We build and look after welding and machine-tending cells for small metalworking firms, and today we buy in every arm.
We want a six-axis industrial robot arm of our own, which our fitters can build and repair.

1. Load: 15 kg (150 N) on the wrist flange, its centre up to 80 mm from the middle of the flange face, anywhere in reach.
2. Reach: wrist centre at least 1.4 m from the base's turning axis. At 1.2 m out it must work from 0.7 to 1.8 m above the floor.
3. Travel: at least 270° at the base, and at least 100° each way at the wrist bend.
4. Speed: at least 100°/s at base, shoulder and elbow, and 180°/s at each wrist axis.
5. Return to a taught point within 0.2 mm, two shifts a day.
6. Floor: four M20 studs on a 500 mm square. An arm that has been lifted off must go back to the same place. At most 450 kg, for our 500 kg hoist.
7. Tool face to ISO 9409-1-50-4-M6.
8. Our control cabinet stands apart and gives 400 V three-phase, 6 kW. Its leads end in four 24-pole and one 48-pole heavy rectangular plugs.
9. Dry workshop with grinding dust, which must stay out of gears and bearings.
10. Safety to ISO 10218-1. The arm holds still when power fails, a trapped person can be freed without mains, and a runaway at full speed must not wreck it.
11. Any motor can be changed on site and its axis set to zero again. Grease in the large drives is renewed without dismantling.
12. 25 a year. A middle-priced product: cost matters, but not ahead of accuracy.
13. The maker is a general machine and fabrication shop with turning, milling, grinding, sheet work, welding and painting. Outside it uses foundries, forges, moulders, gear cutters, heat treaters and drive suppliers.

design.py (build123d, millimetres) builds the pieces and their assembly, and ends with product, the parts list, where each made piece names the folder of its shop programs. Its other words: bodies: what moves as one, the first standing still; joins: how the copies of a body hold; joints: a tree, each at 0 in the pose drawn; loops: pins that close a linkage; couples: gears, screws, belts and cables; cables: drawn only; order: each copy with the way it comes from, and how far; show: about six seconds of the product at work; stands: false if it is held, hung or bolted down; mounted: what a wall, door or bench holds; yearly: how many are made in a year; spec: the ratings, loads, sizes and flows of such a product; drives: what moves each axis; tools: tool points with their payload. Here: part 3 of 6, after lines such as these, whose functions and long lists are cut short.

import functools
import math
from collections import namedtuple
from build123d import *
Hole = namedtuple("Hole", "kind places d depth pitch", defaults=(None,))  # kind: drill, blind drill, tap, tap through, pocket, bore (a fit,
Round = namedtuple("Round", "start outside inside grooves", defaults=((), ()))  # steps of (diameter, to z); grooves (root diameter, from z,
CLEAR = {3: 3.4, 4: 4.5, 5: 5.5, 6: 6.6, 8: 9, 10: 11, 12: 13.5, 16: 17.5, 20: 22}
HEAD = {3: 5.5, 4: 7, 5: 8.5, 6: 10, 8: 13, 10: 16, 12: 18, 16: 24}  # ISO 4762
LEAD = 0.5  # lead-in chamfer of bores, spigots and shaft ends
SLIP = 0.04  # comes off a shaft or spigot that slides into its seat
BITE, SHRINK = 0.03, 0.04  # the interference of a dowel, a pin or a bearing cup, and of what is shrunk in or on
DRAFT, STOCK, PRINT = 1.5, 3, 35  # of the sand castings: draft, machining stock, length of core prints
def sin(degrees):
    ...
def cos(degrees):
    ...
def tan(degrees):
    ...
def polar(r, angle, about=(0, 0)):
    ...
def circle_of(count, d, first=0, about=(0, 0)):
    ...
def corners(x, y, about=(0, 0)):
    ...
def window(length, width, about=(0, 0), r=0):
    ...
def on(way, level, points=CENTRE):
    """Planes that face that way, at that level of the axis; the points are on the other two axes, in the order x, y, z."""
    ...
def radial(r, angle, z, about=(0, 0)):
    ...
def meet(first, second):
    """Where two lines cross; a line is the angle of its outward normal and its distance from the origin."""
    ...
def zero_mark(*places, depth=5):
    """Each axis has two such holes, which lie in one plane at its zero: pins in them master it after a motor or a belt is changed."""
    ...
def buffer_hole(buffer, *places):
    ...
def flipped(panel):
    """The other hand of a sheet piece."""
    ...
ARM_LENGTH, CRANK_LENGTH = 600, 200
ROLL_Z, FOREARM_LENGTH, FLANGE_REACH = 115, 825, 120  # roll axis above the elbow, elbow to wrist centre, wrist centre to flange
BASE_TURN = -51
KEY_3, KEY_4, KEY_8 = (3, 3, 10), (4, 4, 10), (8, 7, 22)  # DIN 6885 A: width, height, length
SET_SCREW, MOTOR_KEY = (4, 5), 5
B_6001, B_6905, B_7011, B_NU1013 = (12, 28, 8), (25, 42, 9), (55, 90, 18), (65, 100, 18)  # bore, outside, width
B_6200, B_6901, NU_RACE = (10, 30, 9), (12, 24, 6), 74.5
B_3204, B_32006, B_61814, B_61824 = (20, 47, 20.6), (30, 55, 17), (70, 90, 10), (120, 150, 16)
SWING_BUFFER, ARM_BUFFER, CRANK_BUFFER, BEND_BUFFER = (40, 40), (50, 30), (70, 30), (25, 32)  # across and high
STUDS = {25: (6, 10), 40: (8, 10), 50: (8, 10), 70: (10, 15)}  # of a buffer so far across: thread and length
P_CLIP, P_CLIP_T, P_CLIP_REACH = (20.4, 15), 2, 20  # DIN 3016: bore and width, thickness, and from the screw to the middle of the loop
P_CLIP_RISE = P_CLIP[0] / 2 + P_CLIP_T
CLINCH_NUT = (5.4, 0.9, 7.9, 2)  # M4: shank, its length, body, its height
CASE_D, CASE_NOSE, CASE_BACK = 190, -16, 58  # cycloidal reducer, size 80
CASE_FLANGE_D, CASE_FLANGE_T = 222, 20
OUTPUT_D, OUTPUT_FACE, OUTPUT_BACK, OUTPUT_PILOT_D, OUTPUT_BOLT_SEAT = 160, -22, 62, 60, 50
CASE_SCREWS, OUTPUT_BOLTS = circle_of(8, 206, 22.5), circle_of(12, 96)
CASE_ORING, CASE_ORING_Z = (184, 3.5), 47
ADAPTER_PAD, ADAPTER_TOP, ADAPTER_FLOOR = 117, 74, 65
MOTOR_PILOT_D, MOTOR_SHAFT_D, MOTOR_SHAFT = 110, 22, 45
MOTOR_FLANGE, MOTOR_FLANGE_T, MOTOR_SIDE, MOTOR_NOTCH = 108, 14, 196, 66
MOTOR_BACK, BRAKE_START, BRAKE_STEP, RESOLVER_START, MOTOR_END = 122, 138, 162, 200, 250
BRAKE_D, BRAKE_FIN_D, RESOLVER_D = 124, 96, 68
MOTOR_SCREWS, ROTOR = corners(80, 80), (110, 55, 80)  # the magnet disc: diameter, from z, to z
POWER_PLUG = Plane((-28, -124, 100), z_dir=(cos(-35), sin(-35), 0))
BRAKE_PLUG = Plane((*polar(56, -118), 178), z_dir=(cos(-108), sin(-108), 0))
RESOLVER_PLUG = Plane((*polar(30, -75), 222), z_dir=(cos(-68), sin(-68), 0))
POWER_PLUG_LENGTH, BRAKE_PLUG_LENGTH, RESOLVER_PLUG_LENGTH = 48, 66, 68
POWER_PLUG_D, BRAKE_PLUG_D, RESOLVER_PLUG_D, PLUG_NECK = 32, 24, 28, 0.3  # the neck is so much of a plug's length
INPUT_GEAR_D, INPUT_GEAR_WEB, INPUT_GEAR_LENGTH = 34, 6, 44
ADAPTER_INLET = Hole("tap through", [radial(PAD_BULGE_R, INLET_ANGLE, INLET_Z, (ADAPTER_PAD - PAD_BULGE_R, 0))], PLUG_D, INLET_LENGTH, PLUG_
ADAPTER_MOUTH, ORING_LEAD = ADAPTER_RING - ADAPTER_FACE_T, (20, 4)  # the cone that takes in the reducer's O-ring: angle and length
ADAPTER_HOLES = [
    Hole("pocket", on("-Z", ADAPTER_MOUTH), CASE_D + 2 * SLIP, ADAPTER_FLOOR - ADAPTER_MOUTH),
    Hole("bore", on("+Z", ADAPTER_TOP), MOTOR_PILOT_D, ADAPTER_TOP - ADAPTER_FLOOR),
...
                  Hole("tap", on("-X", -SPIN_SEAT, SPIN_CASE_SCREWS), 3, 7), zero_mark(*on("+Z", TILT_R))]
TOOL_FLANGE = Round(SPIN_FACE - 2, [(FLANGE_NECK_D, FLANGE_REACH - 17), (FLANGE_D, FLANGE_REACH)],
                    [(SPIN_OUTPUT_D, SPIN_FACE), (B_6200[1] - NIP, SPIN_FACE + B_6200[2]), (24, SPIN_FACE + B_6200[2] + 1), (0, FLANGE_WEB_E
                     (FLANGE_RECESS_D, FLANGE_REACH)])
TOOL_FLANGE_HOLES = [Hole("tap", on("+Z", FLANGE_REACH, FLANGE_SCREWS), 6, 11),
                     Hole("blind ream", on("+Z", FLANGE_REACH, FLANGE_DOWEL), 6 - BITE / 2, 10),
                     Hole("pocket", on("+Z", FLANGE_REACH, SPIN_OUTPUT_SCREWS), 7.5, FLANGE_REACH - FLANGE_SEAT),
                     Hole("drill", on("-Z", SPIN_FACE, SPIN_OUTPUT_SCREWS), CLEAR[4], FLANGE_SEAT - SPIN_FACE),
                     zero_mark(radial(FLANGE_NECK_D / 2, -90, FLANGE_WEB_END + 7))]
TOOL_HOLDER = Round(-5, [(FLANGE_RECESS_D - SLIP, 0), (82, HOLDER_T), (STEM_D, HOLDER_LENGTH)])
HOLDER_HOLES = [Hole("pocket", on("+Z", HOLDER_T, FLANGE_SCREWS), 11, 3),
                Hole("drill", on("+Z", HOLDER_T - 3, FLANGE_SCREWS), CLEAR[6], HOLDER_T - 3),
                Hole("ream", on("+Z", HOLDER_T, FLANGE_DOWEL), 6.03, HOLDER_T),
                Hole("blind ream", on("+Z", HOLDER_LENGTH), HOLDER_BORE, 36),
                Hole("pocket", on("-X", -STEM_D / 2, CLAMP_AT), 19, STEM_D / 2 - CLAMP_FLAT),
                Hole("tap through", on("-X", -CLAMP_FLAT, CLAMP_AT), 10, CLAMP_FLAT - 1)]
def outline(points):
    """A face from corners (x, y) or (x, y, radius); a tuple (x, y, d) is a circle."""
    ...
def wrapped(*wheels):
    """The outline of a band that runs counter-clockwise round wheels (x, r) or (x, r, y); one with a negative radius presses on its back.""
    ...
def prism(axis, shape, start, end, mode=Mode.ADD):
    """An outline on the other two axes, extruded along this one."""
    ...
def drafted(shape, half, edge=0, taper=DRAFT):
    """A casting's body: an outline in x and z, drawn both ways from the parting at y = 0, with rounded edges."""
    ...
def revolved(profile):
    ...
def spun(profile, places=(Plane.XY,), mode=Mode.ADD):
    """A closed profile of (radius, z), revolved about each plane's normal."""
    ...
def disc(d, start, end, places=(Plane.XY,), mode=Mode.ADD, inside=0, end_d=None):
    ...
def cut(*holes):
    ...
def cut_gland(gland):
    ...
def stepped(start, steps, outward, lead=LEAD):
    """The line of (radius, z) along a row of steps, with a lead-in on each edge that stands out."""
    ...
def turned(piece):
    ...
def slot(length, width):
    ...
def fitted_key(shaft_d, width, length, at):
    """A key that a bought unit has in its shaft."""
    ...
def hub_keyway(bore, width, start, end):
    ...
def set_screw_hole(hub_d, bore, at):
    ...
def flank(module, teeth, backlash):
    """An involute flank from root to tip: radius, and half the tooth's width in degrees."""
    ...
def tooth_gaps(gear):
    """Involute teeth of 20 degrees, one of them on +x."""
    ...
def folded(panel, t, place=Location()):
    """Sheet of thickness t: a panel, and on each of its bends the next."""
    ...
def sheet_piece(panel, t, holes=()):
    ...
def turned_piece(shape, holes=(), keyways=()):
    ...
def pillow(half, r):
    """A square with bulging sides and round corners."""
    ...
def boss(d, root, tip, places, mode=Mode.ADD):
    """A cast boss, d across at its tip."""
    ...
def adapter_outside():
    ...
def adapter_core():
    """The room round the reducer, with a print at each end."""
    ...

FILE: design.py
def make_motor_adapter():
    (angle, length), seat = ORING_LEAD, ADAPTER_HOLES[0]
    with BuildPart() as adapter:
        add(adapter_outside())
        add(adapter_core(), mode=Mode.SUBTRACT)
        split(bisect_by=Plane.XY)
        split(bisect_by=Plane.XY.offset(ADAPTER_TOP), keep=Keep.BOTTOM)
        cut(*ADAPTER_HOLES, ADAPTER_INLET, ADAPTER_TOOLING)
        disc(seat.d, -length, 0, seat.places, Mode.SUBTRACT, end_d=seat.d + 2 * length * tan(angle))
        cut_gland(ADAPTER_GLAND)
    return adapter.part


@functools.cache
def slew_casting():
    r, top, hub = SLEW_D / 2, SLEW_TOP + STOCK, SLEW_OUTPUT - 2 - STOCK
    outside, inside, height = SLEW_SPIGOT
    with BuildPart() as casting:
        spun([(0, hub), (SLEW_HUB_D / 2, hub), (SLEW_HUB_D / 2 + 0.3, SLEW_OUTPUT + 2), (SLEW_CONE_D / 2, SLEW_UNDER), (r - 0.7, SLEW_UNDER), (r, top),
              (outside / 2 + STOCK, top), (outside / 2 + STOCK - 0.3, top + height), (inside / 2 - STOCK + 0.3, top + height),
              (inside / 2 - STOCK, top), (0, top)])
        striker = window(STRIKER_R - SLEW_HUB_D / 2 + 15, STRIKER_W, ((15 - STRIKER_R - SLEW_HUB_D / 2) / 2, 0), 4)
        extrude(Plane.XY.offset(BUFFER_Z) * outline(striker), BUFFER_Z - STRIKER_Z, dir=(0, 0, -1), taper=DRAFT)
        extrude(Plane.XY.offset(BUFFER_Z) * outline(striker), SLEW_UNDER + 1 - BUFFER_Z, dir=(0, 0, 1), taper=-DRAFT)
        boss(SLEW_BOSS_D, SLEW_UNDER + 1, SLEW_BOSS_Z, on("+Z", 0, TURRET_SCREWS))
    return casting.part


def slew_dish():
    """The core that hollows the hub, with its print."""
    floor, mouth, top = SLEW_DISH[0] / 2, SLEW_DISH[1] / 2, SLEW_TOP + STOCK
    return revolved([(0, SLEW_DISH_Z), (floor, SLEW_DISH_Z), (mouth, top), (mouth - 2, top + PRINT), (0, top + PRINT)])


def make_slew_plate():
    outside, inside, height = SLEW_SPIGOT
    top = SLEW_TOP + height
    with BuildPart() as plate:
        add(slew_casting())
        add(slew_dish(), mode=Mode.SUBTRACT)
        spun([(0, SLEW_TOP), (inside / 2, SLEW_TOP), (inside / 2, top), (outside / 2 - LEAD, top), (outside / 2, top - LEAD), (outside / 2, SLEW_TOP),
              (SLEW_D, SLEW_TOP), (SLEW_D, top + 9), (0, top + 9)], mode=Mode.SUBTRACT)
        split(bisect_by=Plane.XY.offset(SLEW_OUTPUT - 2))
        cut(*SLEW_HOLES, SLEW_TOOLING)
        cut_gland(SLEW_GLAND)
    return plate.part


def make_turret_flange():
    return sheet_piece(TURRET_FLANGE, TURRET_FLANGE_T, TURRET_FLANGE_HOLES + TURRET_FLANGE_TOOLING)


def make_turret_neck():
    with BuildPart() as neck:
        disc(NECK_D, 0, NECK_H, inside=NECK_D - 2 * NECK_T)
    return neck.part


def make_neck_rib():
    return sheet_piece(RIB, RIB_T)


def make_turret_deck():
    return sheet_piece(DECK, DECK_T, DECK_HOLES)


def front_edge(hand, points):
    return [Plane((hand * x, y, CHEEK_T / 2), x_dir=(0, 0, 1), z_dir=(hand * cos(FRONT_LINE[0]), sin(FRONT_LINE[0]), 0)) for x, y in points]


def cheek_fixings(hand):
    """For the hood, for a blanking screw and for a lifting ring; the far cheek has the shoulder's zero mark."""
    return [Hole("tap", front_edge(hand, HOOD_SCREWS), 6, 12), Hole("tap", front_edge(hand, [meet(FRONT_LINE, (90, CHEEK_BLANK_Z))]), 8, 10),
            Hole("tap through", on("+Z", CHEEK_T, [(hand * LIFTING_AT[0], LIFTING_AT[1])]), 12, CHEEK_T),
            *([zero_mark(*on("+Y", CHEEK_R + 1, [(0, CHEEK_T / 2)]), depth=9)] if hand < 0 else [])]


def make_near_cheek():
    return sheet_piece(CHEEK, CHEEK_T, [*CHEEK_HOLES, *CHEEK_TOOLING, *cheek_fixings(1)])


def make_far_cheek():
    return sheet_piece(flipped(CHEEK), CHEEK_T, [*CHEEK_HOLES, *CHEEK_TOOLING, *cheek_fixings(-1)])


def make_near_shell():
    return sheet_piece(SIDE_SHELL, SHELL_T)


def make_far_shell():
    return sheet_piece(flipped(SIDE_SHELL), SHELL_T)


def make_near_shell_lid():
    return sheet_piece(SHELL_LID, SHELL_T)


def make_far_shell_lid():
    return sheet_piece(flipped(SHELL_LID), SHELL_T)


def make_front_plate():
    return sheet_piece(FRONT_PLATE, FRONT_PLATE_T)


def make_front_gusset():
    return sheet_piece(GUSSET, GUSSET_T)


def make_back_plate():
    return sheet_piece(BACK_PLATE, WEB_T, BACK_PLATE_HOLES)


def make_hand_cover():
    return sheet_piece(HAND_COVER, HAND_COVER_T)


def lug_hole(lug):
    return buffer_hole(ARM_BUFFER, Plane((0, 0, 0), x_dir=(0, 1, 0), z_dir=(sin(lug.mitre), 0, cos(lug.mitre))))


def lug_rim(lug):
    seat, top = ARM_BUFFER[0] / 2 - lug.height, ARM_BUFFER[0] / 2
    return [*[(x, -x * tan(lug.mitre)) for x in (seat, top)], *[(x, (x - (seat + top) / 2) * tan(lug.heel) - lug.length) for x in (top, seat)]]


def sawn_lug(lug):
    with BuildPart() as piece:
        prism("Y", lug_rim(lug), -lug.width / 2, lug.width / 2)
        cut(lug_hole(lug))
    return piece.part


def make_stop_lug():
    return sawn_lug(STOP_LUG)


def make_back_stop():
    return sawn_lug(BACK_STOP)


def make_cable_hood():
    return sheet_piece(HOOD, HOOD_T)


def make_hood_side():
    return sheet_piece(HOOD_SIDE, HOOD_T)


def make_carrier_shelf():
    return sheet_piece(SHELF, SHELF_T, SHELF_HOLES)

# ---------------------------------------------------------------- lower arm and linkage

@functools.cache
def arm_outside():
    with BuildSketch() as side:
        add([outline(ARM_RIM), outline(ARM_LOBE)])
        Circle(ARM_HUB_R)
        with Locations(*ELBOW):
            Circle(ARM_TOP_R + 1)
        at_hub = [v for v in side.vertices() if abs(math.hypot(v.X, v.Y) - ARM_HUB_R) < 0.01 and abs(v.Y) > 50]
        at_elbow = [v for v in side.vertices() if 0.01 < abs(v.Y - ARM_LENGTH) < ARM_TOP_R]
        fillet(at_hub + at_elbow, 12)
    with BuildPart() as outside:
        add(drafted(side.face(), ARM_Y, ARM_EDGE))
        add(drafted(ARM_TAB, ARM_Y - 1, 2))
        add(drafted(ARM_LUG, 30, 2))
        boss(ARM_PAD_D, ARM_Y - 1, ARM_Y + 2, on("+Y", 0, [ARM_PAD_AT]) + on("-Y", 0, [ARM_PAD_AT]))
    return outside.part


@functools.cache
def arm_room():
    """The room between the side walls, with the core prints that carry it."""
    inner, front = ARM_HUB_R - ARM_WALL - 1, ARM_RIM[0][0] + ARM_WALL + 1
    far, top = ARM_HUB_R + PRINT, ARM_LENGTH + ARM_TOP_R + PRINT
    knee = math.sqrt(inner ** 2 - front ** 2)
    (_, foot), (back, head) = ARM_TOP_WALL
    low = by_seat(-1, 2, CRANK_SEAT_L / 2 + PRINT, 6)
    rim = [by_seat(-1, 2, -CRANK_SEAT_L), low, (far, low[1], 80), (far, 140, 80), (95, 440, 80), (95, head, 6), (back + 3, head), (-73, foot + 2),
           (-73, ARM_FRONT_END), (front, 344, 110), (front, knee - 20), (8, knee - 20)]
    fork = [(94, head - 20), (94, top, 30), (-95, top, 30), (-125, foot, 6), (back, foot)]
    with BuildSketch() as side:
        add(outline(rim))
        Circle(inner)
    with BuildPart() as room:
        add(drafted(side.face(), ARM_Y - ARM_WALL))
        add(drafted(fork, FORK_Y))
        add(drafted([polar(r, a) for r, a in ((inner - 20, ARM_SLIT[0]), (far, ARM_SLIT[0]), (far, ARM_SLIT[1]), (inner - 20, ARM_SLIT[1]))],
                    ARM_SLIT_Y))
        boss(B_61824[1] - 16, 0, ARM_Y + 15, on("+Y", 0))
    return room.part


@functools.cache
def arm_core():
    sides, (foot, head), (thick, long) = (on("+Y", 0), on("-Y", 0)), ARM_TOP_WALL, ARM_RIB
    slant, middle = math.degrees(math.atan2(head[1] - foot[1], head[0] - foot[0])), [(a + b) / 2 for a, b in zip(foot, head)]
    drop, inner = ARM_WALL / cos(slant), ARM_BACK_X - ARM_WALL
    walls = [foot, (*head, 3), (ARM_BACK_X, ARM_BACK[0], 3), (inner, ARM_BACK[0], 3), (inner, head[1] - ARM_WALL * tan(slant) - drop, 5),
             (foot[0], foot[1] - drop)]
    with BuildPart() as core:
        add(arm_room())
        for shape in (walls, *CRANK_SEATS):
            prism("Y", shape, -ARM_Y, ARM_Y, Mode.SUBTRACT)
        disc(ARM_PRINT_D, -2 * ARM_WALL, ARM_WALL, [Plane((middle[0], 0, middle[1]), z_dir=(-sin(slant), 0, cos(slant)))])
        for x, z in ((ARM_RIM[0][0] + thick / 2, ARM_STRIKE_Z), (ARM_BACK_X - thick / 2, ROD_BUFFER_Z)):
            prism("Y", window(thick - 1, long, (x, z), 4), -ARM_Y, ARM_Y, Mode.SUBTRACT)
        for point in (ARM_PAD_AT, polar(-12, CRANK_FLANK, ARM_PAD_AT)):  # the stop pin's bosses run into the upper seat
            boss(STOP_PIN_BOSS[0], ARM_Y, STOP_PIN_BOSS[1], on("+Y", 0, [point]) + on("-Y", 0, [point]), Mode.SUBTRACT)
        boss(ARM_BOSS_D, ARM_Y, ARM_BOSS_Y, sides[1], Mode.SUBTRACT)
        spun([(ARM_BOSS_D / 2, ARM_BOSS_Y), (ARM_BOSS_D / 2 + 1, ARM_Y), (B_61824[1] / 2 - 7.3, ARM_Y), (B_61824[1] / 2 - 6.1, ARM_BOSS_Y)], sides[0],
             Mode.SUBTRACT)
    return core.part


def make_lower_arm():
    with BuildPart() as arm:
        add(arm_outside())
        add(arm_core(), mode=Mode.SUBTRACT)
        cut(*ARM_HOLES, *ARM_JIG_HOLES, *ARM_OUTLET, CRANK_SEAT_HOLES, ARM_TOOLING)
        cut_gland(ARM_GLAND)
    return arm.part


def make_arm_stop_pin():
    return turned_piece(ARM_STOP_PIN)


def make_cable_guide():
    return sheet_piece(CABLE_GUIDE, GUIDE_T)


def crank_outside():
    return drafted(wrapped((0, CRANK_HUB_R + 1), (CRANK_LENGTH, CRANK_EYE_R + 1)), LINK_Y + STOCK)


def crank_slot():
    """The core of the fork."""
    wide, long = CRANK_HUB_R + PRINT, CRANK_LENGTH + CRANK_EYE_R + PRINT
    with BuildPart() as core:
        add(drafted([(-10, -wide, 5), (long, -wide + 30, 30), (long, wide - 30, 30), (-10, wide, 5)], ROD_SLOT_Y))
        disc(CRANK_WAIST_D, -LINK_Y, LINK_Y, on("+Y", 0), Mode.SUBTRACT)
    return core.part


def crank_bore():
    """The core of the hub, which stands on its print."""
    r, floor, end = CRANK_BORE_D / 2, CRANK_WEB_T - LINK_Y, LINK_Y + STOCK
    return on("+Y", 0)[0] * revolved([(0, floor), (r - 3, floor), (r, floor + 3), (r, end), (r - 2, end + PRINT), (0, end + PRINT)])


def make_crank():
    with BuildPart() as crank:
        add(crank_outside())
        add([crank_slot(), crank_bore()], mode=Mode.SUBTRACT)
        prism("Y", window(4 * CRANK_LENGTH, CRANK_LENGTH), -LINK_Y, LINK_Y, Mode.INTERSECT)
        split(bisect_by=Plane.YZ.offset(CRANK_GATE_X))
        cut(*CRANK_HOLES, *CRANK_OUTLET)
        cut_gland(CRANK_GLAND)
        prism("Y", PIN_POCKET, -LINK_Y, PIN_HEAD_T - LINK_Y, Mode.SUBTRACT)
    return crank.part


def make_crank_hub():
    with BuildPart() as hub:
        turned(CRANK_HUB)
        cut(*CRANK_HUB_HOLES)
        cut_gland(HUB_GLAND)
    return hub.part


def make_parallel_rod():
    d, start, end = ROD_GROOVE
    with BuildPart() as rod:
        prism("Y", ROD_RIM, -ROD_Y, ROD_Y)
        chamfer([e for f in rod.faces().filter_by(Axis.Y) for e in f.edges()], ROD_EDGE)
        cut(*ROD_HOLES)
        disc(d, start, end, on("+Y", 0, ROD_EYES), Mode.SUBTRACT)
    return rod.part


def make_rod_pin():
    with BuildPart() as pin:
        turned(ROD_PIN)
        prism("Z", PIN_HEAD, -LINK_Y, ROD_PIN_THREAD[3], Mode.INTERSECT)
    return pin.part


def make_rod_bush():
    return turned_piece(ROD_BUSH)


def make_elbow_pin():
    return turned_piece(ELBOW_PIN, ELBOW_PIN_HOLES)


def make_end_plate():
    return sheet_piece(END_PLATE, END_PLATE_T)


def make_elbow_spacer():
    return turned_piece(ELBOW_SPACER)


def make_elbow_cap():
    return turned_piece(ELBOW_CAP, CAP_HOLES)


# ---------------------------------------------------------------- forearm

def wall_across(shape, start, end, half):
    """A cast wall square to x, which thins away from the parting; start and end hold at its outer edge."""
    lean = half * tan(DRAFT)
    with BuildPart() as wall:
        prism("X", shape, start - 9, end + 9)
        prism("Z", [(start - lean, 0), (start + lean, -2 * half), (end - lean, -2 * half), (end + lean, 0), (end - lean, 2 * half),
                    (start + lean, 2 * half)], -CRANK_LENGTH, 2 * CRANK_LENGTH, Mode.INTERSECT)
    return wall.part


@functools.cache
def housing_outside():
    with BuildPart() as outside:
        add(wall_across(FRONT_WALL, HOUSING_FRONT + 3.5, HOUSING_FRONT + 3 + HOUSING_WALL, HOUSING_Y))
        add(wall_across((*AXIS[0], TUBE_FLANGE_D), HOUSING_FRONT - 1.5, HOUSING_FRONT + 5, TUBE_FLANGE_D / 2))
        spun([(0, BARREL[0][1]), *BARREL, (0, BARREL[-1][1])], on("+X", 0, AXIS))
        add(wall_across(GEAR_CASE, CASE_FRONT + 2, HOUSING_BACK + 1.8, GEAR_CASE[2][0]))
        add(drafted([(-LUG_R, -LUG_R, LUG_R), (LUG_R, -LUG_R, LUG_R), (LUG_R, 75), (-LUG_R, 75)], LUG_Y - STOCK, 3))
        add(drafted(FOLD_PAD, ARM_BUFFER[0] / 2 + 2, 2))
        for way in ("+Y", "-Y"):
            boss(LUG_BOSS_D, LUG_Y - 2 * STOCK, LUG_Y + STOCK, on(way, 0))
            disc(COVER_BOSS_D + 4, 40, HOUSING_Y, on(way, 0, COVER_SCREWS), end_d=COVER_BOSS_D)
    return outside.part


@functools.cache
def housing_room():
    """The core of the barrel and the gear room, with its prints."""
    front, r = HOUSING_FRONT - PRINT, BARREL_ROOM[0][0]
    gears = Pos(*AXIS[0]) * Rot(0, 0, 90) * wrapped((0, GEAR_ROOM_R), (PINION_4_AT[1] - ROLL_Z, PINION_ROOM_R))
    with BuildPart() as core:
        spun([(0, front - 8), (r, front), *BARREL_ROOM, (BARREL_ROOM[-1][0], GEAR_FLOOR + 2), (0, GEAR_FLOOR + 2)], on("+X", 0, AXIS))
        add(wall_across(gears, GEAR_FLOOR - 9, HOUSING_BACK + PRINT,
                        GEAR_ROOM_R) & Pos(GEAR_FLOOR, 0, 0) * Box(CRANK_LENGTH, ARM_LENGTH, ARM_LENGTH,
                                                                   align=(Align.MIN, Align.CENTER, Align.CENTER), mode=Mode.PRIVATE))
    return core.part


def lug_core():
    """The core under the elbow's bore."""
    end, r = LUG_Y + STOCK, LUG_BORE / 2 - STOCK
    return on("+Y", 0)[0] * revolved([(0, -end - 20), (r - 3, -end - 20), (r - 1, -end), (r, 0), (r - 1, end), (r - 3, end + 20), (0, end + 20)])


def make_elbow_housing():
    with BuildPart() as housing:
        add(housing_outside())
        add([housing_room(), lug_core()], mode=Mode.SUBTRACT)
        split(bisect_by=Plane.YZ.offset(HOUSING_FRONT))
        split(bisect_by=Plane.YZ.offset(HOUSING_BACK), keep=Keep.BOTTOM)
        for way in ("+Y", "-Y"):
            disc(LUG_BOSS_D + 6, LUG_Y, LUG_Y + 2 * STOCK, on(way, 0), Mode.SUBTRACT)
        prism("Z", window(80, 80, (FOLD_BUFFER_AT[0], 0)), 0, FOLD_BUFFER_AT[1], Mode.SUBTRACT)
        cut(*HOUSING_HOLES, *HOUSING_TOOLING, COVER_HOLES, GEAR_PLUG)
    return housing.part


def make_roll_retainer():
    return turned_piece(ROLL_RETAINER, RETAINER_HOLES)


def make_gear_cover():
    with BuildPart() as cover:
        prism("X", GEAR_COVER_RIM, HOUSING_BACK, GEARHEAD_SEAT)
        prism("X", GEAR_COVER_HUMP, GEARHEAD_SEAT, MOTOR_SEAT)
        prism("X", gear_cover_room(), HOUSING_BACK, GEAR_COVER_ROOM, Mode.SUBTRACT)
        prism("X", GEARHEAD_SEAT_RIM, HOUSING_BACK, GEARHEAD_SEAT, Mode.SUBTRACT)
        prism("Z", CLEVIS_RELIEF_RIM, CLEVIS_SEAT, CLEVIS_SEAT + CLEVIS_RELIEF[1], Mode.SUBTRACT)
        cut(*GEAR_COVER_HOLES)
    return cover.part


def gear_cover_room():
    return functools.reduce(lambda a, b: a + b, [outline((*at, d)) for at, d in GEAR_COVER_ROOMS]).face()


def make_rod_clevis():
    with BuildPart() as clevis:
        prism("Y", CLEVIS_RIM, -LINK_Y, LINK_Y)
        prism("Y", CLEVIS_FOOT, -CLEVIS_Y, CLEVIS_Y)
        prism("Z", CLEVIS_SLOT, -EAR_R, CLEVIS_SLOT_TOP, Mode.SUBTRACT)
        cut(*CLEVIS_HOLES)
        prism("Y", PIN_POCKET, -LINK_Y, PIN_HEAD_T - LINK_Y, Mode.SUBTRACT)
    return clevis.part


def make_forearm_tube():
    return turned_piece(FOREARM_TUBE, FOREARM_TUBE_HOLES)


def make_roll_tube():
    return turned_piece(ROLL_TUBE, keyways=ROLL_KEYS)


def make_roll_flange():
    with BuildPart() as flange:
        turned(ROLL_FLANGE)
        prism("Z", ROLL_FLANGE_RIM, ROLL_FACE, FRONT_BEARING_X, Mode.INTERSECT)
        cut(*ROLL_FLANGE_HOLES)
        hub_keyway(B_NU1013[0], KEY_8[0], ROLL_FACE, FRONT_BEARING_X)
    return flange.part


def make_middle_shaft():
    return turned_piece(MIDDLE_SHAFT, keyways=MIDDLE_KEYS)


def make_inner_shaft():
    return turned_piece(INNER_SHAFT, keyways=INNER_KEYS)


def hub_screw_at(shape):
    return shape.outside[-1][1] - 5.5


def spur_gear(shape, gear, key_width, set_screw=False):
    with BuildPart() as piece:
        turned(shape)
        tooth_gaps(gear)
        hub_keyway(shape.inside[0][0], key_width, shape.start, shape.outside[-1][1])
        if set_screw:
            cut(set_screw_hole(shape.outside[-1][0], shape.inside[0][0], hub_screw_at(shape)))
    return piece.part


def make_roll_wheel():
    return spur_gear(ROLL_WHEEL, WHEEL_4, KEY_8[0])


def make_bend_wheel():
    return spur_gear(BEND_WHEEL, WHEEL_5, KEY_4[0])


def make_spin_wheel():
    return spur_gear(SPIN_WHEEL, WHEEL_6, KEY_4[0])


def make_roll_pinion():
    return spur_gear(ROLL_PINION, PINION_4, MOTOR_KEY, True)


def make_bend_pinion():
    return spur_gear(BEND_PINION, PINION_5, MOTOR_KEY, True)


def make_spin_pinion():
    return spur_gear(SPIN_PINION, PINION_6, MOTOR_KEY, True)


def cover_side(panel, louvres):
    length, width, height = LOUVRE
    with BuildPart() as side:
        folded(panel, COVER_T)
        for x, y in louvres:
            for level, mode in ((COVER_T, Mode.ADD), (0, Mode.SUBTRACT)):
                mouth = [(x + u, y - width / 2, level + w)
                         for u, w in ((-length / 2, 0), (length / 2, 0), (length / 2 - height, height), (height - length / 2, height))]
                root = [(x + u, y + width / 2, level) for u in (-length / 2, length / 2)]
                sides = [mouth, [mouth[0], mouth[1], root[1], root[0]], [mouth[3], mouth[2], root[1], root[0]], [mouth[0], mouth[3], root[0]],
                         [mouth[1], mouth[2], root[1]]]
                add(Solid(Shell([Face(Wire.make_polygon(s)) for s in sides])).fix(), mode=mode)
    return side.part


def make_near_cover_side():
    return cover_side(COVER_SIDE, LOUVRES)


def make_far_cover_side():
    return cover_side(flipped(COVER_SIDE), [(-x, y) for x, y in LOUVRES])


def make_cover_band():
    return sheet_piece(COVER_BAND, COVER_T)


def make_cover_stay():
    with BuildPart() as stay:
        disc(COVER_STAY_D, -HOUSING_Y, HOUSING_Y)
        cut(COVER_STAY_HOLES)
    return stay.part


# ---------------------------------------------------------------- wrist

def wrist_rim(by, back):
    """The wrist housing's outline at the parting, set in by so much."""
    tip, z = NOSE_X - NOSE_R + by, WRIST_Z - by
    knee = WRIST_KNEE + by * tan(NOSE_SLOPE / 2)
    nose = z - (knee - tip) * tan(NOSE_SLOPE)
    return [(tip, -nose, NOSE_R - 2 - by), (knee, -z, 40), (back, -z, 6), (back, z, 6), (knee, z, 40), (tip, nose, NOSE_R - 2 - by)]


@functools.cache
def wrist_outside():
    top = WRIST_Y + STOCK
    with BuildPart() as pocket:
        extrude(Plane.XZ.offset(top) * outline(wrist_rim(WRIST_WALL + 1.5, WRIST_BACK - WRIST_WALL)), top - POCKET_Y, dir=(0, 1, 0), taper=DRAFT)
        fillet(pocket.faces().sort_by(Axis.Y)[-1].edges(), 3)
        boss(13, POCKET_Y - 1, top + 1, on("-Y", 0, SIDE_SCREWS + NOSE_SCREWS), Mode.SUBTRACT)
    with BuildPart() as outside:
        add(drafted(wrist_rim(0, WRIST_BACK + STOCK + 1), top, taper=1.05))
        add([pocket.part, pocket.part.mirror(Plane.XZ)], mode=Mode.SUBTRACT)
        for side in (1, -1):
            split(bisect_by=bevel(side).offset(STOCK), keep=Keep.BOTTOM)
    return outside.part


@functools.cache
def wrist_room():
    """The core of the gear room, with its three prints."""
    front, back, y = SLOT_X + WRIST_WALL, WRIST_BACK - WRIST_REAR_WALL, POCKET_Y - WRIST_WALL
    r = ROLL_HEAD_D / 2 - STOCK - 1
    with BuildPart() as core:
        prism("Y", window(back - front, 2 * (WRIST_Z - WRIST_WALL - 1), ((front + back) / 2, 0)), -y, y)
        fillet(core.edges(), 5)
        for way, x in (("-Y", BEND_CROSS_X), ("+Y", SPIN_CROSS_X)):
            boss(CARTRIDGE_FLANGE[0] + 2, y + 1, WRIST_BOSS_Y, on(way, 0, [(x, 0)]), Mode.SUBTRACT)
            boss(CARTRIDGE_D - 12, WRIST_BOSS_Y - 1, POCKET_Y + 20, on(way, 0, [(x, 0)]))
        spun([(0, back - 9), (r, back - 9), (r, WRIST_BACK + PRINT + 10), (0, WRIST_BACK + PRINT + 14)], on("+X", 0))
    return core.part


@functools.cache
def wrist_slot():
    """The core of the fork, which reaches through both its bores."""
    with BuildPart() as core:
        add(drafted([(NOSE_X - NOSE_R - PRINT, -WRIST_Z - 15, 30), (SLOT_X, -WRIST_Z - PRINT, 4), (SLOT_X, WRIST_Z + PRINT, 4),
                     (NOSE_X - NOSE_R - PRINT, WRIST_Z + 15, 30)], SLOT_Y, 3))
        boss(BEND_CASE_D - 12, SLOT_Y - 1, POCKET_Y + 15, on("-Y", 0) + on("+Y", 0))
    return core.part

def make_wrist_housing():
    with BuildPart() as housing:
        add(wrist_outside())
        add([wrist_room(), wrist_slot()], mode=Mode.SUBTRACT)
        for plane in (bevel(1), bevel(-1), *on("+Y", WRIST_Y), *on("-Y", -WRIST_Y), *on("+X", WRIST_BACK)):
            split(bisect_by=plane, keep=Keep.BOTTOM)
        cut(*WRIST_HOLES, *UNDER_HOLES, WRIST_TOOLING, WRIST_PLUG, WRIST_MARK, *BEND_BUFFER_HOLES)
    return housing.part


def make_side_cover():
    return sheet_piece(SIDE_COVER, SIDE_COVER_T)


def make_cartridge():
    return turned_piece(CARTRIDGE, CARTRIDGE_HOLES)


def make_cross_shaft():
    return turned_piece(CROSS_SHAFT, keyways=CROSS_KEYS)


def make_pivot_shaft():
    return turned_piece(PIVOT_SHAFT, keyways=PIVOT_KEYS)


def make_bend_shaft():
    return turned_piece(BEND_SHAFT, keyways=BEND_KEYS)


def make_spin_shaft():
    return turned_piece(SPIN_SHAFT, keyways=SPIN_KEYS)


def make_bend_cap():
    return turned_piece(BEND_CAP, BEND_CAP_HOLES)


def make_bend_retainer():
    return sheet_piece(BEND_RETAINER, BEND_RETAINER_T)


def make_trunnion():
    return turned_piece(TRUNNION, TRUNNION_HOLES)


def make_tilt_housing():
    with BuildPart() as housing:
        prism("Y", TILT_RIM, -TILT_Y, TILT_Y)
        disc(SPIN_PILOT_D, SPIN_SEAT, TILT_NOSE, on("-X", 0))
        cut(*TILT_HOLES, *TILT_JIG_HOLES)
    return housing.part


def make_tool_flange():
    return turned_piece(TOOL_FLANGE, TOOL_FLANGE_HOLES)


def make_tool_holder():
    return turned_piece(TOOL_HOLDER, HOLDER_HOLES)


# ---------------------------------------------------------------- bought parts

def socket(across, start, end):
    prism("Z", circle_of(6, across / cos(30)), start, end, Mode.SUBTRACT)


@functools.cache
def make_cap_screw(d, length):
    with BuildPart() as screw:
        spun([(0, -length), (0.4 * d, -length), (d / 2, 0.1 * d - length), (d / 2, 0), (HEAD[d] / 2, 0), (HEAD[d] / 2, 0.9 * d), (0.45 * HEAD[d], d),
              (0, d)])
        socket(0.8 * d, 0.45 * d, d)
    return screw.part


@functools.cache
def make_button_screw(d, length):
    with BuildPart() as screw:
        spun([(0, -length), (d / 2, -length), (d / 2, 0), (0.95 * d, 0), (0.95 * d, 0.08 * d), (0.75 * d, 0.35 * d), (0.39 * d, 0.55 * d),
              (0, 0.55 * d)])
        socket(0.6 * d, 0.2 * d, d)
    return screw.part


@functools.cache
def make_set_screw(d, length):
    with BuildPart() as screw:
        disc(d, -length, 0)
        socket(d / 2, -d / 2, 0)
    return screw.part


@functools.cache
def make_ring(inside, outside, height):
    """A washer, circlip, seal, needle bearing, standoff, dowel or stud, standing on z = 0."""
    with BuildPart() as ring:
        disc(outside, 0, height, inside=inside)
    return ring.part


@functools.cache
def make_nut(d, across, height):
    with BuildPart() as nut:
        prism("Z", circle_of(6, across / cos(30)), 0, height)
        disc(d, 0, height, mode=Mode.SUBTRACT)
    return nut.part


def make_stop_nut():
    """M12, with its locking collar."""
    with BuildPart() as nut:
        add(make_nut(ROD_PIN_THREAD[0], 18, 10.8))
        disc(17, 10.8, 14.4, inside=ROD_PIN_THREAD[0], end_d=14.5)
    return nut.part


def make_clinch_nut():
    shank, length, body, height = CLINCH_NUT
    with BuildPart() as nut:
        spun([(2, -length), (shank / 2, -length), (shank / 2, 0), (body / 2, 0), (body / 2, height), (2, height)])
    return nut.part


def make_lock_nut():
    d, outside, height = LOCK_NUT
    with BuildPart() as nut:
        spun([(d / 2, 0), (outside / 2 - 4, 0), (outside / 2, 3), (outside / 2, height), (d / 2, height)])
        with PolarLocations(outside / 2, 4):
            Box(5, 6, 3 * height, mode=Mode.SUBTRACT)
    return nut.part


@functools.cache
def make_key(width, height, length):
    with BuildPart() as key:
        extrude(slot(length, width), height, dir=(0, 0, 1))
    return key.part


def make_o_ring(bore, cord):
    with BuildPart() as ring:
        Torus((bore + cord) / 2, cord / 2)
    return ring.part


def track(bearing, play):
    """The race of a ball bearing, with its row of balls as a rib."""
    bore, outside, width = bearing
    return [(bore + k * (outside - bore) + play, z) for k, z in ((0.32, 0.3 * width - play / 2), (0.68, 0.7 * width + play / 2), (0.32, width))]


@functools.cache
def make_inner_ring(bearing):
    with BuildPart() as ring:
        spun(stepped(0, [(bearing[0], bearing[2])], -1) + stepped(0, track(bearing, 0), 1, 0)[::-1])
    return ring.part


@functools.cache
def make_outer_ring(bearing):
    with BuildPart() as ring:
        spun(stepped(0, [bearing[1:]], 1) + stepped(0, track(bearing, 0.06), -1, 0)[::-1])
    return ring.part


def make_bearing_cone():
    bore, outside, width = B_32006
    return turned_piece(Round(0, [(outside - 10, width)], [(bore, width)]))


def make_bearing_cup():
    bore, outside, width = B_32006
    return turned_piece(Round(4, [(outside, width)], [(outside - 9.9, width)]))


def make_roller_race():
    return turned_piece(Round(0, [(NU_RACE, B_NU1013[2])], [(B_NU1013[0], B_NU1013[2])]))


def make_roller_ring():
    return turned_piece(Round(0, [B_NU1013[1:]], [(NU_RACE + 0.06, B_NU1013[2])]))


def make_reducer_case():
    shape = Round(CASE_NOSE, [(CASE_D, 0), (CASE_FLANGE_D, CASE_FLANGE_T), (CASE_D, CASE_BACK)], [(OUTPUT_D + 0.1, CASE_BACK)],
                  [(CASE_ORING[0] + 0.4, CASE_ORING_Z - 2.4, CASE_ORING_Z + 2.4)])
    return turned_piece(shape, [Hole("drill", on("+Z", CASE_FLANGE_T, CASE_SCREWS), CLEAR[8], CASE_FLANGE_T)])


def make_reducer_output():
    shape = Round(OUTPUT_FACE, [(OUTPUT_D - SLIP, OUTPUT_BACK)], [(OUTPUT_PILOT_D, OUTPUT_FACE + 4), (24, 14), (INPUT_GEAR_D + 2, OUTPUT_BACK)])
    return turned_piece(shape, [Hole("pocket", on("+Z", OUTPUT_BACK, OUTPUT_BOLTS), 17.5, OUTPUT_BACK - OUTPUT_BOLT_SEAT),
                                Hole("drill", on("+Z", OUTPUT_BOLT_SEAT, OUTPUT_BOLTS), CLEAR[10], OUTPUT_BOLT_SEAT - OUTPUT_FACE)])


def make_reducer_input_gear():
    start = -MOTOR_SHAFT - INPUT_GEAR_WEB
    with BuildPart() as gear:
        turned(Round(start, [(INPUT_GEAR_D, start + INPUT_GEAR_LENGTH)],
                     [(CLEAR[6], -MOTOR_SHAFT), (MOTOR_SHAFT_D + SLIP, start + INPUT_GEAR_LENGTH)]))
        hub_keyway(MOTOR_SHAFT_D, 6, -MOTOR_SHAFT, 0)
    return gear.part


def notched_square(side, notch, r):
    quarter = [(side / 2, -notch, 3), (side / 2, notch, 3), (notch, notch, r)]
    return [(x * cos(a) - y * sin(a), x * sin(a) + y * cos(a), c) for a in (0, 90, 180, 270) for x, y, c in quarter]


def radial_fins(count, profile, thickness):
    fin = Solid.extrude(Plane.XZ.offset(thickness / 2) * outline(profile), (0, thickness, 0))
    add([Rot(0, 0, 360 * k / count) * fin for k in range(count)])


def plug_neck(place, d, length):
    disc(d - 4, 0, PLUG_NECK * length, [place])


def plug_body(place, d, length):
    spun([(0, PLUG_NECK * length), (d / 2, PLUG_NECK * length), (d / 2, 0.55 * length), (d / 2 - 1, 0.55 * length), (d / 2 - 1, length - 5),
          (d / 2 - 4, length), (0, length)], [place])


def make_motor_plug(place, d, length):
    with BuildPart() as plug:
        plug_body(place, d, length)
    return plug.part


def make_main_motor_stator():
    half = MOTOR_SIDE / 2
    with BuildPart() as motor:
        prism("Z", pillow(MOTOR_FLANGE, 14), 0, MOTOR_FLANGE_T)
        disc(MOTOR_PILOT_D - SLIP, -4, 0)
        prism("Z", notched_square(MOTOR_SIDE, MOTOR_NOTCH, 14), MOTOR_FLANGE_T, MOTOR_BACK)
        groove = Solid.make_box(6, 3.5, MOTOR_BACK)
        add([Rot(0, 0, a) * Pos(half - 2.5, s * y - 1.75, MOTOR_FLANGE_T + 6) * groove for a in (0, 180) for s in (1, -1) for y in (35, 43, 51, 59)],
            mode=Mode.SUBTRACT)
        disc(BRAKE_D + 10, MOTOR_BACK, BRAKE_START)
        radial_fins(16, [(BRAKE_D / 2, MOTOR_BACK), (half - 6, MOTOR_BACK), (half - 6, MOTOR_BACK + 3), (BRAKE_D / 2, BRAKE_START - 1)], 4)
        disc(30, half - 1, -POWER_PLUG.origin.Y + 10, on("-Y", 0, [(POWER_PLUG.origin.X, POWER_PLUG.origin.Z)]))
        plug_neck(POWER_PLUG, POWER_PLUG_D, POWER_PLUG_LENGTH)
        plug_body(POWER_PLUG, POWER_PLUG_D, POWER_PLUG_LENGTH)
        cut(Hole("drill", on("+Z", MOTOR_FLANGE_T, MOTOR_SCREWS), CLEAR[10], MOTOR_FLANGE_T))
        disc(MOTOR_SHAFT_D + 0.1, -4, BRAKE_START, mode=Mode.SUBTRACT)
        disc(ROTOR[0] + 2, ROTOR[1] - 1, ROTOR[2] + 1, mode=Mode.SUBTRACT)
    return motor.part


ROTOR_THREAD = Hole("tap through", on("-Z", -MOTOR_SHAFT), 6, 16)


def make_main_motor_rotor():
    with BuildPart() as rotor:
        disc(MOTOR_SHAFT_D, -MOTOR_SHAFT, RESOLVER_START + 25)
        disc(*ROTOR)
        fitted_key(MOTOR_SHAFT_D, 6, 28, -26)
        cut(ROTOR_THREAD)
    return rotor.part


def make_main_motor_brake():
    with BuildPart() as brake:
        spun([(0, BRAKE_START), (BRAKE_D / 2, BRAKE_START), (BRAKE_D / 2, BRAKE_STEP - 12), (BRAKE_D / 2 - 8, BRAKE_STEP - 10),
              (BRAKE_D / 2 - 8, BRAKE_STEP), (BRAKE_FIN_D / 2 - 6, BRAKE_STEP), (BRAKE_FIN_D / 2 - 9, RESOLVER_START), (0, RESOLVER_START)])
        radial_fins(18, [(30, BRAKE_STEP), (BRAKE_FIN_D / 2 + 3, BRAKE_STEP), (BRAKE_FIN_D / 2 - 2, RESOLVER_START - 3), (30, RESOLVER_START - 3)], 4)
        disc(16, -20, 1, [BRAKE_PLUG])
        plug_neck(BRAKE_PLUG, BRAKE_PLUG_D, BRAKE_PLUG_LENGTH)
        disc(MOTOR_SHAFT_D + 0.1, BRAKE_START, RESOLVER_START, mode=Mode.SUBTRACT)
    return brake.part


def make_main_motor_resolver():
    with BuildPart() as resolver:
        disc(RESOLVER_D, RESOLVER_START, MOTOR_END)
        fillet(resolver.edges().sort_by(Axis.Z)[-1], 5)
        plug_neck(RESOLVER_PLUG, RESOLVER_PLUG_D, RESOLVER_PLUG_LENGTH)
        disc(MOTOR_SHAFT_D + 0.1, RESOLVER_START, RESOLVER_START + 26, mode=Mode.SUBTRACT)
    return resolver.part


def make_wrist_motor_stator():
    drop, mouth = SMALL_SOCKET
    with BuildPart() as motor:
        prism("Z", window(SMALL_SIDE, SMALL_SIDE, r=3), 0, SMALL_FLANGE_T)
        disc(SMALL_PILOT_D - SLIP, -3, 0)
        prism("Z", notched_square(SMALL_SIDE, 19.5, 4), SMALL_FLANGE_T, SMALL_BRAKE)
        prism("Z", window(20, 26, (0, 3 - drop), 3), SMALL_BRAKE - 20, SMALL_BRAKE)
        disc(18, SMALL_BRAKE, mouth, on("+Z", 0, [(0, -drop)]))
        cut(Hole("drill", on("+Z", SMALL_FLANGE_T, SMALL_SCREWS), CLEAR[5], SMALL_FLANGE_T))
        disc(SMALL_SHAFT_D + 0.1, -3, SMALL_BRAKE, mode=Mode.SUBTRACT)
        disc(SMALL_ROTOR[0] + 1, SMALL_ROTOR[1] - 1, SMALL_ROTOR[2] + 1, mode=Mode.SUBTRACT)
    return motor.part


def make_wrist_motor_rotor():
    with BuildPart() as rotor:
        disc(SMALL_SHAFT_D, -SMALL_SHAFT, SMALL_END - 8)
        disc(*SMALL_ROTOR)
        fitted_key(SMALL_SHAFT_D, MOTOR_KEY, 20, -17)
    return rotor.part


def make_wrist_motor_brake():
    return turned_piece(Round(SMALL_BRAKE, [(SMALL_SIDE - 2, SMALL_ENCODER)], [(SMALL_SHAFT_D + 0.1, SMALL_ENCODER)]))


def make_wrist_motor_encoder():
    return turned_piece(Round(SMALL_ENCODER, [(SMALL_SIDE - 8, SMALL_END)], [(SMALL_SHAFT_D + 0.1, SMALL_END - 7)]))


def make_gearhead_case():
    with BuildPart() as case:
        prism("Z", window(SMALL_SIDE, SMALL_SIDE, r=3), 0, GEARHEAD_LENGTH)
        disc(SMALL_PILOT_D - SLIP, -GEARHEAD_PILOT, 0)
        cut(Hole("bore", on("+Z", GEARHEAD_LENGTH), SMALL_PILOT_D, 4), Hole("pocket", on("+Z", GEARHEAD_LENGTH), 30.1, GEARHEAD_LENGTH + GEARHEAD_PILOT),
            Hole("drill", on("+Z", GEARHEAD_LENGTH, SMALL_SCREWS), CLEAR[5], GEARHEAD_LENGTH))
    return case.part


def make_gearhead_output():
    with BuildPart() as output:
        turned(Round(-GEARHEAD_SHAFT, [(GEARHEAD_SHAFT_D, -GEARHEAD_PILOT), (30, GEARHEAD_LENGTH - SMALL_SHAFT - 7)]))
        fitted_key(GEARHEAD_SHAFT_D, MOTOR_KEY, 22, -22)
    return output.part


def make_gearhead_sun():
    with BuildPart() as sun:
        turned(Round(-SMALL_SHAFT - 6.8, [(30, -3.2)], [(0, -SMALL_SHAFT), (SMALL_SHAFT_D + SLIP, -3.2)]))
        hub_keyway(SMALL_SHAFT_D, MOTOR_KEY, -SMALL_SHAFT, 0)
    return sun.part


BEND_CASE_THREADS = Hole("tap through", on("+Z", BEND_CASE_Y[1], BEND_CASE_SCREWS), 4, 10)
BEND_THREADS = Hole("tap through", on("-Z", TILT_SEAT_Y, TILT_BOLTS), 6, 14)
SPIN_THREADS = Hole("tap through", on("+Z", SPIN_FACE, SPIN_OUTPUT_SCREWS), 4, 8)


def make_bend_reducer_case():
    start, end = BEND_CASE_Y
    return turned_piece(Round(start, [(BEND_CASE_D - SLIP, end)], [(BEND_OUTPUT_D + 0.1, BEND_WAVE[2] + 0.5), (BEND_WAVE[0] + 1, end)]),
                        [BEND_CASE_THREADS])


def wave_output(shape, wave, *holes):
    """The output hub, with the flexspline that reaches round the wave generator."""
    d, start, end = wave
    with BuildPart() as output:
        turned(shape)
        disc(shape.outside[0][0], min(start, shape.outside[0][1] - 1), max(end, shape.start + 1), inside=d + 0.1)
        cut(*holes)
    return output.part


def make_bend_reducer_output():
    return wave_output(Round(TILT_SEAT_Y, [(BEND_OUTPUT_D - SLIP, BEND_WAVE[1] - 1)], [(24, BEND_WAVE[1] - 1)]), BEND_WAVE, BEND_THREADS,
                       Hole("blind ream", on("-Z", TILT_SEAT_Y, TILT_DOWEL), 6 - BITE / 2, TILT_DOWEL_DEPTH))


def wave_generator(shape, key):
    with BuildPart() as generator:
        turned(shape)
        hub_keyway(shape.inside[0][0], key[0], shape.start, shape.inside[0][1])
    return generator.part


def make_bend_wave_generator():
    (d, start, end), top = BEND_WAVE, BEND_BEARINGS[1]
    return wave_generator(Round(start, [(d, end), (20, top - 1), (RACE_COLLAR_D, top)], [(B_6901[0] + SLIP, top)]), KEY_4)


def make_spin_reducer_case():
    shape = Round(SPIN_SEAT, [(SPIN_CASE_D, SPIN_CASE_END)], [(SPIN_PILOT_D + SLIP, TILT_NOSE + 0.5), (SPIN_OUTPUT_D + 0.1, SPIN_CASE_END)])
    return turned_piece(shape, [Hole("pocket", on("+Z", SPIN_CASE_END, SPIN_CASE_SCREWS), 5.8, 3),
                                Hole("drill", on("+Z", SPIN_CASE_END, SPIN_CASE_SCREWS), CLEAR[3], SPIN_CASE_END - SPIN_SEAT)])


def make_spin_reducer_output():
    shape = Round(SPIN_WAVE[2] + 1, [(SPIN_OUTPUT_D - SLIP, SPIN_FACE)], [(20, SPIN_FACE - 1), (B_6200[1] - 4, SPIN_FACE)])
    return wave_output(shape, SPIN_WAVE, SPIN_THREADS)


def make_spin_wave_generator():
    d, start, end = SPIN_WAVE
    return wave_generator(Round(SMALL_MITRE_BACK + B_6200[2], [(RACE_COLLAR_D, start), (d, end)], [(B_6200[0] + SLIP, end)]), KEY_3)


def mitre_hub_screw(back, hub_d, bore):
    return set_screw_hole(hub_d, bore, back - (9 if back == MITRE_BACK else 4.5))


def mitre_teeth(gear, face, back, hub_d, step_d, bore):
    """Straight teeth on a cone of 45 degrees, its apex at the origin and a tooth on +x."""
    m, r = gear.module, gear.module * gear.teeth / 2
    small, virtual = 1 - face * cos(45) / r, r / cos(45)

    def cone(out):
        return r + out * cos(45), r - out * cos(45)
    tip, foot = cone(m), cone(-1.6 * m)
    front = max(small * foot[1], SMALL_MITRE_FRONT)
    side = [(at * sin(half), at * cos(half) - virtual)
            for at, half in ((at, 180 / (gear.teeth / cos(45)) - half) for at, half in flank(m, gear.teeth / cos(45), gear.backlash))]
    side.append((side[-1][0] + 0.3 * m, 1.6 * m))
    gap = [Vector(cone(out)[0], across, cone(out)[1]) for across, out in side + [(-a, o) for a, o in side[::-1]]]
    cutter = Solid.make_loft([Wire.make_polygon([p * f for p in gap]) for f in (small - 0.12, 1.06)], ruled=True)
    spun([(bore / 2, front), (small * (tip[0] + tip[1]) - front, front), (small * tip[0], small * tip[1]), tip, foot, (hub_d / 2, foot[1]),
          (hub_d / 2, back - 1), (step_d / 2, back - 1), (step_d / 2, back), (bore / 2, back)])
    add([Rot(0, 0, 360 * (k + 0.5) / gear.teeth) * cutter for k in range(gear.teeth)], mode=Mode.SUBTRACT)


@functools.cache
def make_mitre_gear(gear, face, back, hub_d, step_d, bore, key_width):
    with BuildPart() as mitre:
        mitre_teeth(gear, face, back, hub_d, step_d, bore + SLIP)
        hub_keyway(bore, key_width, 0, back)
        cut(mitre_hub_screw(back, hub_d, bore))
    return mitre.part


def make_hollow_mitre_gear():
    bore, seat = B_6905[0], MITRE_RELIEF[2]
    with BuildPart() as mitre:
        mitre_teeth(MITRE, MITRE_FACE, MITRE_BACK, MITRE_HUB_D, 30, MITRE_TOE_BORE)
        disc(*MITRE_RELIEF, mode=Mode.SUBTRACT)
        disc(bore + SLIP, seat, MITRE_BACK, mode=Mode.SUBTRACT)
        hub_keyway(bore, KEY_4[0], seat, MITRE_BACK)
        cut(mitre_hub_screw(MITRE_BACK, MITRE_HUB_D, bore))
    return mitre.part


def pulley_screw(size):
    return set_screw_hole(size[1], B_6001[0], BELT_Y)


def make_pulley(size, flanged):
    (start, end), (teeth, d) = PULLEY_Y, size
    r = d / 2
    steps = [(RACE_COLLAR_D, start + 1), (d + 4.6, start + 2), (d, end - 1), (d + 4.6, end)] if flanged else [(RACE_COLLAR_D, start + 2), (d, end)]
    groove = Solid.extrude(Pos(0, 0, start + 2) * outline([(r - 1.9, -0.75), (r + 0.2, -1.6), (r + 0.2, 1.6), (r - 1.9, 0.75)]),
                           (0, 0, end - start - 2 - flanged))
    with BuildPart() as pulley:
        turned(Round(start, steps, [(B_6001[0] + SLIP, end)]))
        add([Rot(0, 0, 360 * (k + 0.5) / teeth) * groove for k in range(teeth)], mode=Mode.SUBTRACT)
        hub_keyway(B_6001[0], KEY_4[0], start, end)
        cut(pulley_screw(size))
    return pulley.part


def make_belt(span, roller):
    with BuildPart() as belt:
        for out, mode in ((BELT_T, Mode.ADD), (0, Mode.SUBTRACT)):
            prism("Y", wrapped((0, PLAIN_PULLEY[1] / 2 + out), (span, PULLEY[1] / 2 + out), (roller[0], out - BELT_T - TENSIONER_D / 2, roller[1])),
                  -BELT_W / 2, BELT_W / 2, mode)
    return belt.part


def roller_track(play):
    return [(TENSIONER_HUB_D + play, BELT_Y - 2.5 - play / 2), (26 + play, BELT_Y + 2.5 + play / 2), (TENSIONER_HUB_D + play, PULLEY_Y[1])]


def make_belt_tensioner():
    """The eccentric, with a hole for the pin spanner that turns it."""
    screw = [(TENSIONER_THROW, 0)]
    return turned_piece(Round(WRIST_SEAT_Y, roller_track(0)),
                        [Hole("pocket", on("+Z", PULLEY_Y[1], screw), 11, PULLEY_Y[1] - TENSIONER_SEAT),
                         Hole("drill", on("+Z", TENSIONER_SEAT, screw), CLEAR[6], TENSIONER_SEAT - WRIST_SEAT_Y),
                         Hole("drill", on("+Z", PULLEY_Y[1], [(-6, 0)]), 3, 5)])


def make_tensioner_roller():
    with BuildPart() as roller:
        spun(stepped(PULLEY_Y[0] + 1, [(TENSIONER_D, PULLEY_Y[1])], 1) + stepped(PULLEY_Y[0] + 1, roller_track(0.06), -1, 0)[::-1])
    return roller.part


def insert_rim(plug, play=0):
    return window(*[side - 1 + 2 * play for side in plug.cutout], r=2 + play)


def make_connector_socket(plug):
    """A bulkhead housing with its insert and its two locking levers."""
    width, length = plug.hood
    with BuildPart() as housing:
        prism("Z", window(*plug.flange, r=4), 0, PLUG_FLANGE_T)
        prism("Z", insert_rim(plug), -14, INSERT_TOP)
        prism("Z", window(width, length, r=4), PLUG_FLANGE_T, HOOD_SEAT)
        for s in (1, -1):
            prism("X", [(s * length / 2, 14), (s * (length / 2 + 14), 10, 2), (s * (length / 2 + 18), 24, 2), (s * (length / 2 + 6), 46, 2),
                        (s * length / 2, 46)], -width / 4, width / 4)
            prism("X", window(length - 30, 5, (0, 22), 2), s * width / 2, s * (width / 2 + 2))
        cut(Hole("drill", on("+Z", PLUG_FLANGE_T, corners(*plug.screws)), CLEAR[4], PLUG_FLANGE_T))
    return housing.part


def make_connector_hood(plug):
    """The plug of the cabinet's cable, with its gland."""
    (width, length), top = plug.hood, plug.height
    with BuildPart() as hood:
        prism("X", [(-length / 2, HOOD_SEAT), (length / 2, HOOD_SEAT), (length / 2, top, 5), (-length / 2, top, 5)], -width / 2, width / 2)
        prism("Z", insert_rim(plug, INSERT_PLAY), HOOD_SEAT, INSERT_TOP + INSERT_PLAY, Mode.SUBTRACT)
        spun([(0, length / 2), (15, length / 2), (15, length / 2 + 8), (17, length / 2 + 8), (17, length / 2 + 26), (12, length / 2 + 32),
              (0, length / 2 + 32)], on("-Y", 0, [(0, top - 24)]))
    return hood.part


def make_brake_button():
    return turned_piece(Round(-18, [(10, -8), (12, 0), (16, 2), (9, 4)]))


def make_key_switch():
    with BuildPart() as switch:
        turned(Round(-24, [(10, -8), (12, 0), (16, 4)]))
        prism("Z", window(1.5, 7), 1, 4, Mode.SUBTRACT)
    return switch.part


def make_service_socket():
    return turned_piece(Round(-12, [(16, 0), (34, 8), (28, 26), (36, 42)]))


def make_buffer(size):
    d, length = STUDS[size[0]]
    return turned_piece(Round(-length, [(d, 0), size]))


def make_bend_buffer():
    """Domed, since the hand meets it aslant."""
    (d, high), (stud, length) = BEND_BUFFER, STUDS[BEND_BUFFER[0]]
    r = d / 2
    with BuildPart() as piece:
        spun([(0, -length), (stud / 2, -length), (stud / 2, 0), (r, 0), *[(r * cos(a), high - r + r * sin(a)) for a in range(0, 90, 15)], (0, high)])
    return piece.part


def make_cable_clip():
    (bore, width), loop = P_CLIP, (-P_CLIP_REACH, P_CLIP_RISE)
    with BuildPart() as clip:
        prism("Y", (*loop, bore + 2 * P_CLIP_T), -width / 2, width / 2)
        prism("Z", [(loop[0], -width / 2), (8, -width / 2, 6), (8, width / 2, 6), (loop[0], width / 2)], 0, P_CLIP_T)
        prism("Y", (*loop, bore), -width / 2, width / 2, Mode.SUBTRACT)
        disc(CLEAR[5], 0, P_CLIP_T, mode=Mode.SUBTRACT)
    return clip.part


def make_grommet():
    bore, hole, lips = GROMMET
    return turned_piece(Round(-3, [(lips, 0), (hole, SHELL_T), (lips, SHELL_T + 3)], [(bore, SHELL_T + 3)]))


def make_guide_grommet():
    length, width = GUIDE_SLOT
    with BuildPart() as grommet:
        for lip, start, end in ((4, -1, 0), (0, 0, GUIDE_T), (4, GUIDE_T, GUIDE_T + 1)):
            prism("Z", window(length + lip, width + lip, r=5.5 + lip / 2), start, end)
        prism("Z", window(length - 2, width - 2, r=4.5), -1, GUIDE_T + 1, Mode.SUBTRACT)
    return grommet.part


def pivot_place(k):
    angle, r, z = CARRIER[k]
    return radial(r, angle, z)


def link_place(k):
    """The middle of a link's outer face: x along the carrier, y toward axis 1, z toward the cables."""
    a, b = pivot_place(k).origin, pivot_place(k + 1).origin
    return Plane((a + b) / 2, x_dir=b - a, z_dir=(b - a).cross(Vector(-a.X - b.X, -a.Y - b.Y, 0)))


@functools.cache
def carrier_links():
    links, straps = [], []
    for k in range(len(CARRIER) - 1):
        length, step = (pivot_place(k + 1).origin - pivot_place(k).origin).length, 3 * (k % 2)
        height = LINK_H - 0.8 * (k % 2)
        links.append(link_place(k) * Solid.extrude(Plane.XZ.offset(-step) * slot(length + height - 2 * step, height), (0, LINK_W - 2 * step, 0)))
        if k % 2 and k < len(CARRIER) - 3:
            proud, foot, wide = (3, -LINK_H / 2, 50) if k in CARRIER_SLEEVES else (1, 4 - LINK_H / 2, 22)
            frame = outline([(-proud, foot), (LINK_W + 1, foot), (LINK_W + 1, LINK_H / 2 - 5), (STRAP_W, LINK_H / 2 - 5),
                             (STRAP_W, LINK_H / 2 + STRAP_H, 4), (-proud, LINK_H / 2 + STRAP_H, 4)])
            way = outline(window(STRAP_W - 7, STRAP_H - 5, (STRAP_W / 2 - 0.5, LINK_H / 2 + STRAP_H / 2 - 2)))
            straps.append(link_place(k) * Solid.extrude(Plane.YZ.offset(-wide / 2) * Face(frame.outer_wire(), [way.outer_wire()]), (wide, 0, 0)))
    with BuildPart() as chain:
        add(links + straps)
        disc(PIVOT[0], 1 - PIVOT[1], 12, [pivot_place(k) for k in (*range(CARRIER_CAPS), CARRIER_BOLT)], Mode.SUBTRACT)
        disc(END_BOLT[0], -PIVOT[1] - END_BOLT[1], 0, [pivot_place(CARRIER_BOLT)], Mode.SUBTRACT)
    return chain.part


CARRIER_FOOT_THREADS = Hole("tap through", on("-Z", TRAY_Z + TRAY_T, CARRIER_FOOT_SCREWS), 6, 16)
CARRIER_HEAD_HOLES = Hole("drill", on("+Z", SHELF_Z, CARRIER_HEAD_SCREWS), CLEAR[6], LINK_H)

def carrier_run(low, high, holes):
    with BuildPart() as run:
        add(carrier_links())
        prism("Z", window(2 * TRAY_D, 2 * TRAY_D), low, high, Mode.INTERSECT)
        cut(holes)
    return run.part


def make_carrier_fixed_run():
    return carrier_run(TRAY_Z + TRAY_T, CARRIER_SPLIT - 0.2, CARRIER_FOOT_THREADS)


def make_carrier_moving_run():
    return carrier_run(CARRIER_SPLIT + 0.2, SHELF_Z, CARRIER_HEAD_HOLES)


def make_cable_clamp():
    with BuildPart() as clamp:
        prism("X", [(0, LINK_H / 2), (STRAP_W, LINK_H / 2), (STRAP_W, LINK_H / 2 + STRAP_H, 4), (0, LINK_H / 2 + STRAP_H, 4)], -16, 16)
        for y, d in CABLE_ROWS:  # the jaws are stepped, to grip each cable at its own size
            prism("X", window(d + 2, d, (y, CABLE_LEVEL)), -16, 16, Mode.SUBTRACT)
    return clamp.part


def make_carrier_pivot():
    return turned_piece(Round(1 - PIVOT[1], [(PIVOT[0], 1.5)], [(0, -1), (8, 1.5)]))


# ---------------------------------------------------------------- places, as posed

def place(origin, z, x):
    return Plane(origin, x_dir=x, z_dir=z).location


def at(way, level, point=(0, 0)):
    return on(way, level, [point])[0].location


def each(frame, planes):
    return [frame * p.location for p in planes]


def shaft_place(point, x_dir, turn=0):
    """A frame along the forearm whose z is the forearm's x."""
    return FOREARM * place((0, *point), (1, 0, 0), x_dir) * Rot(0, 0, turn)


def lug_place(point, seat, along, y=0):
    return SHOULDER * place((point[0], y, point[1]), (cos(along), 0, sin(along)), (cos(seat), 0, sin(seat)))


def in_gland(frame, gland):
    return frame * gland.place.offset(-gland.depth / 2).location


def half_tooth(gear):
    return 180 / gear.teeth


BASE = Rot(0, 0, BASE_TURN)
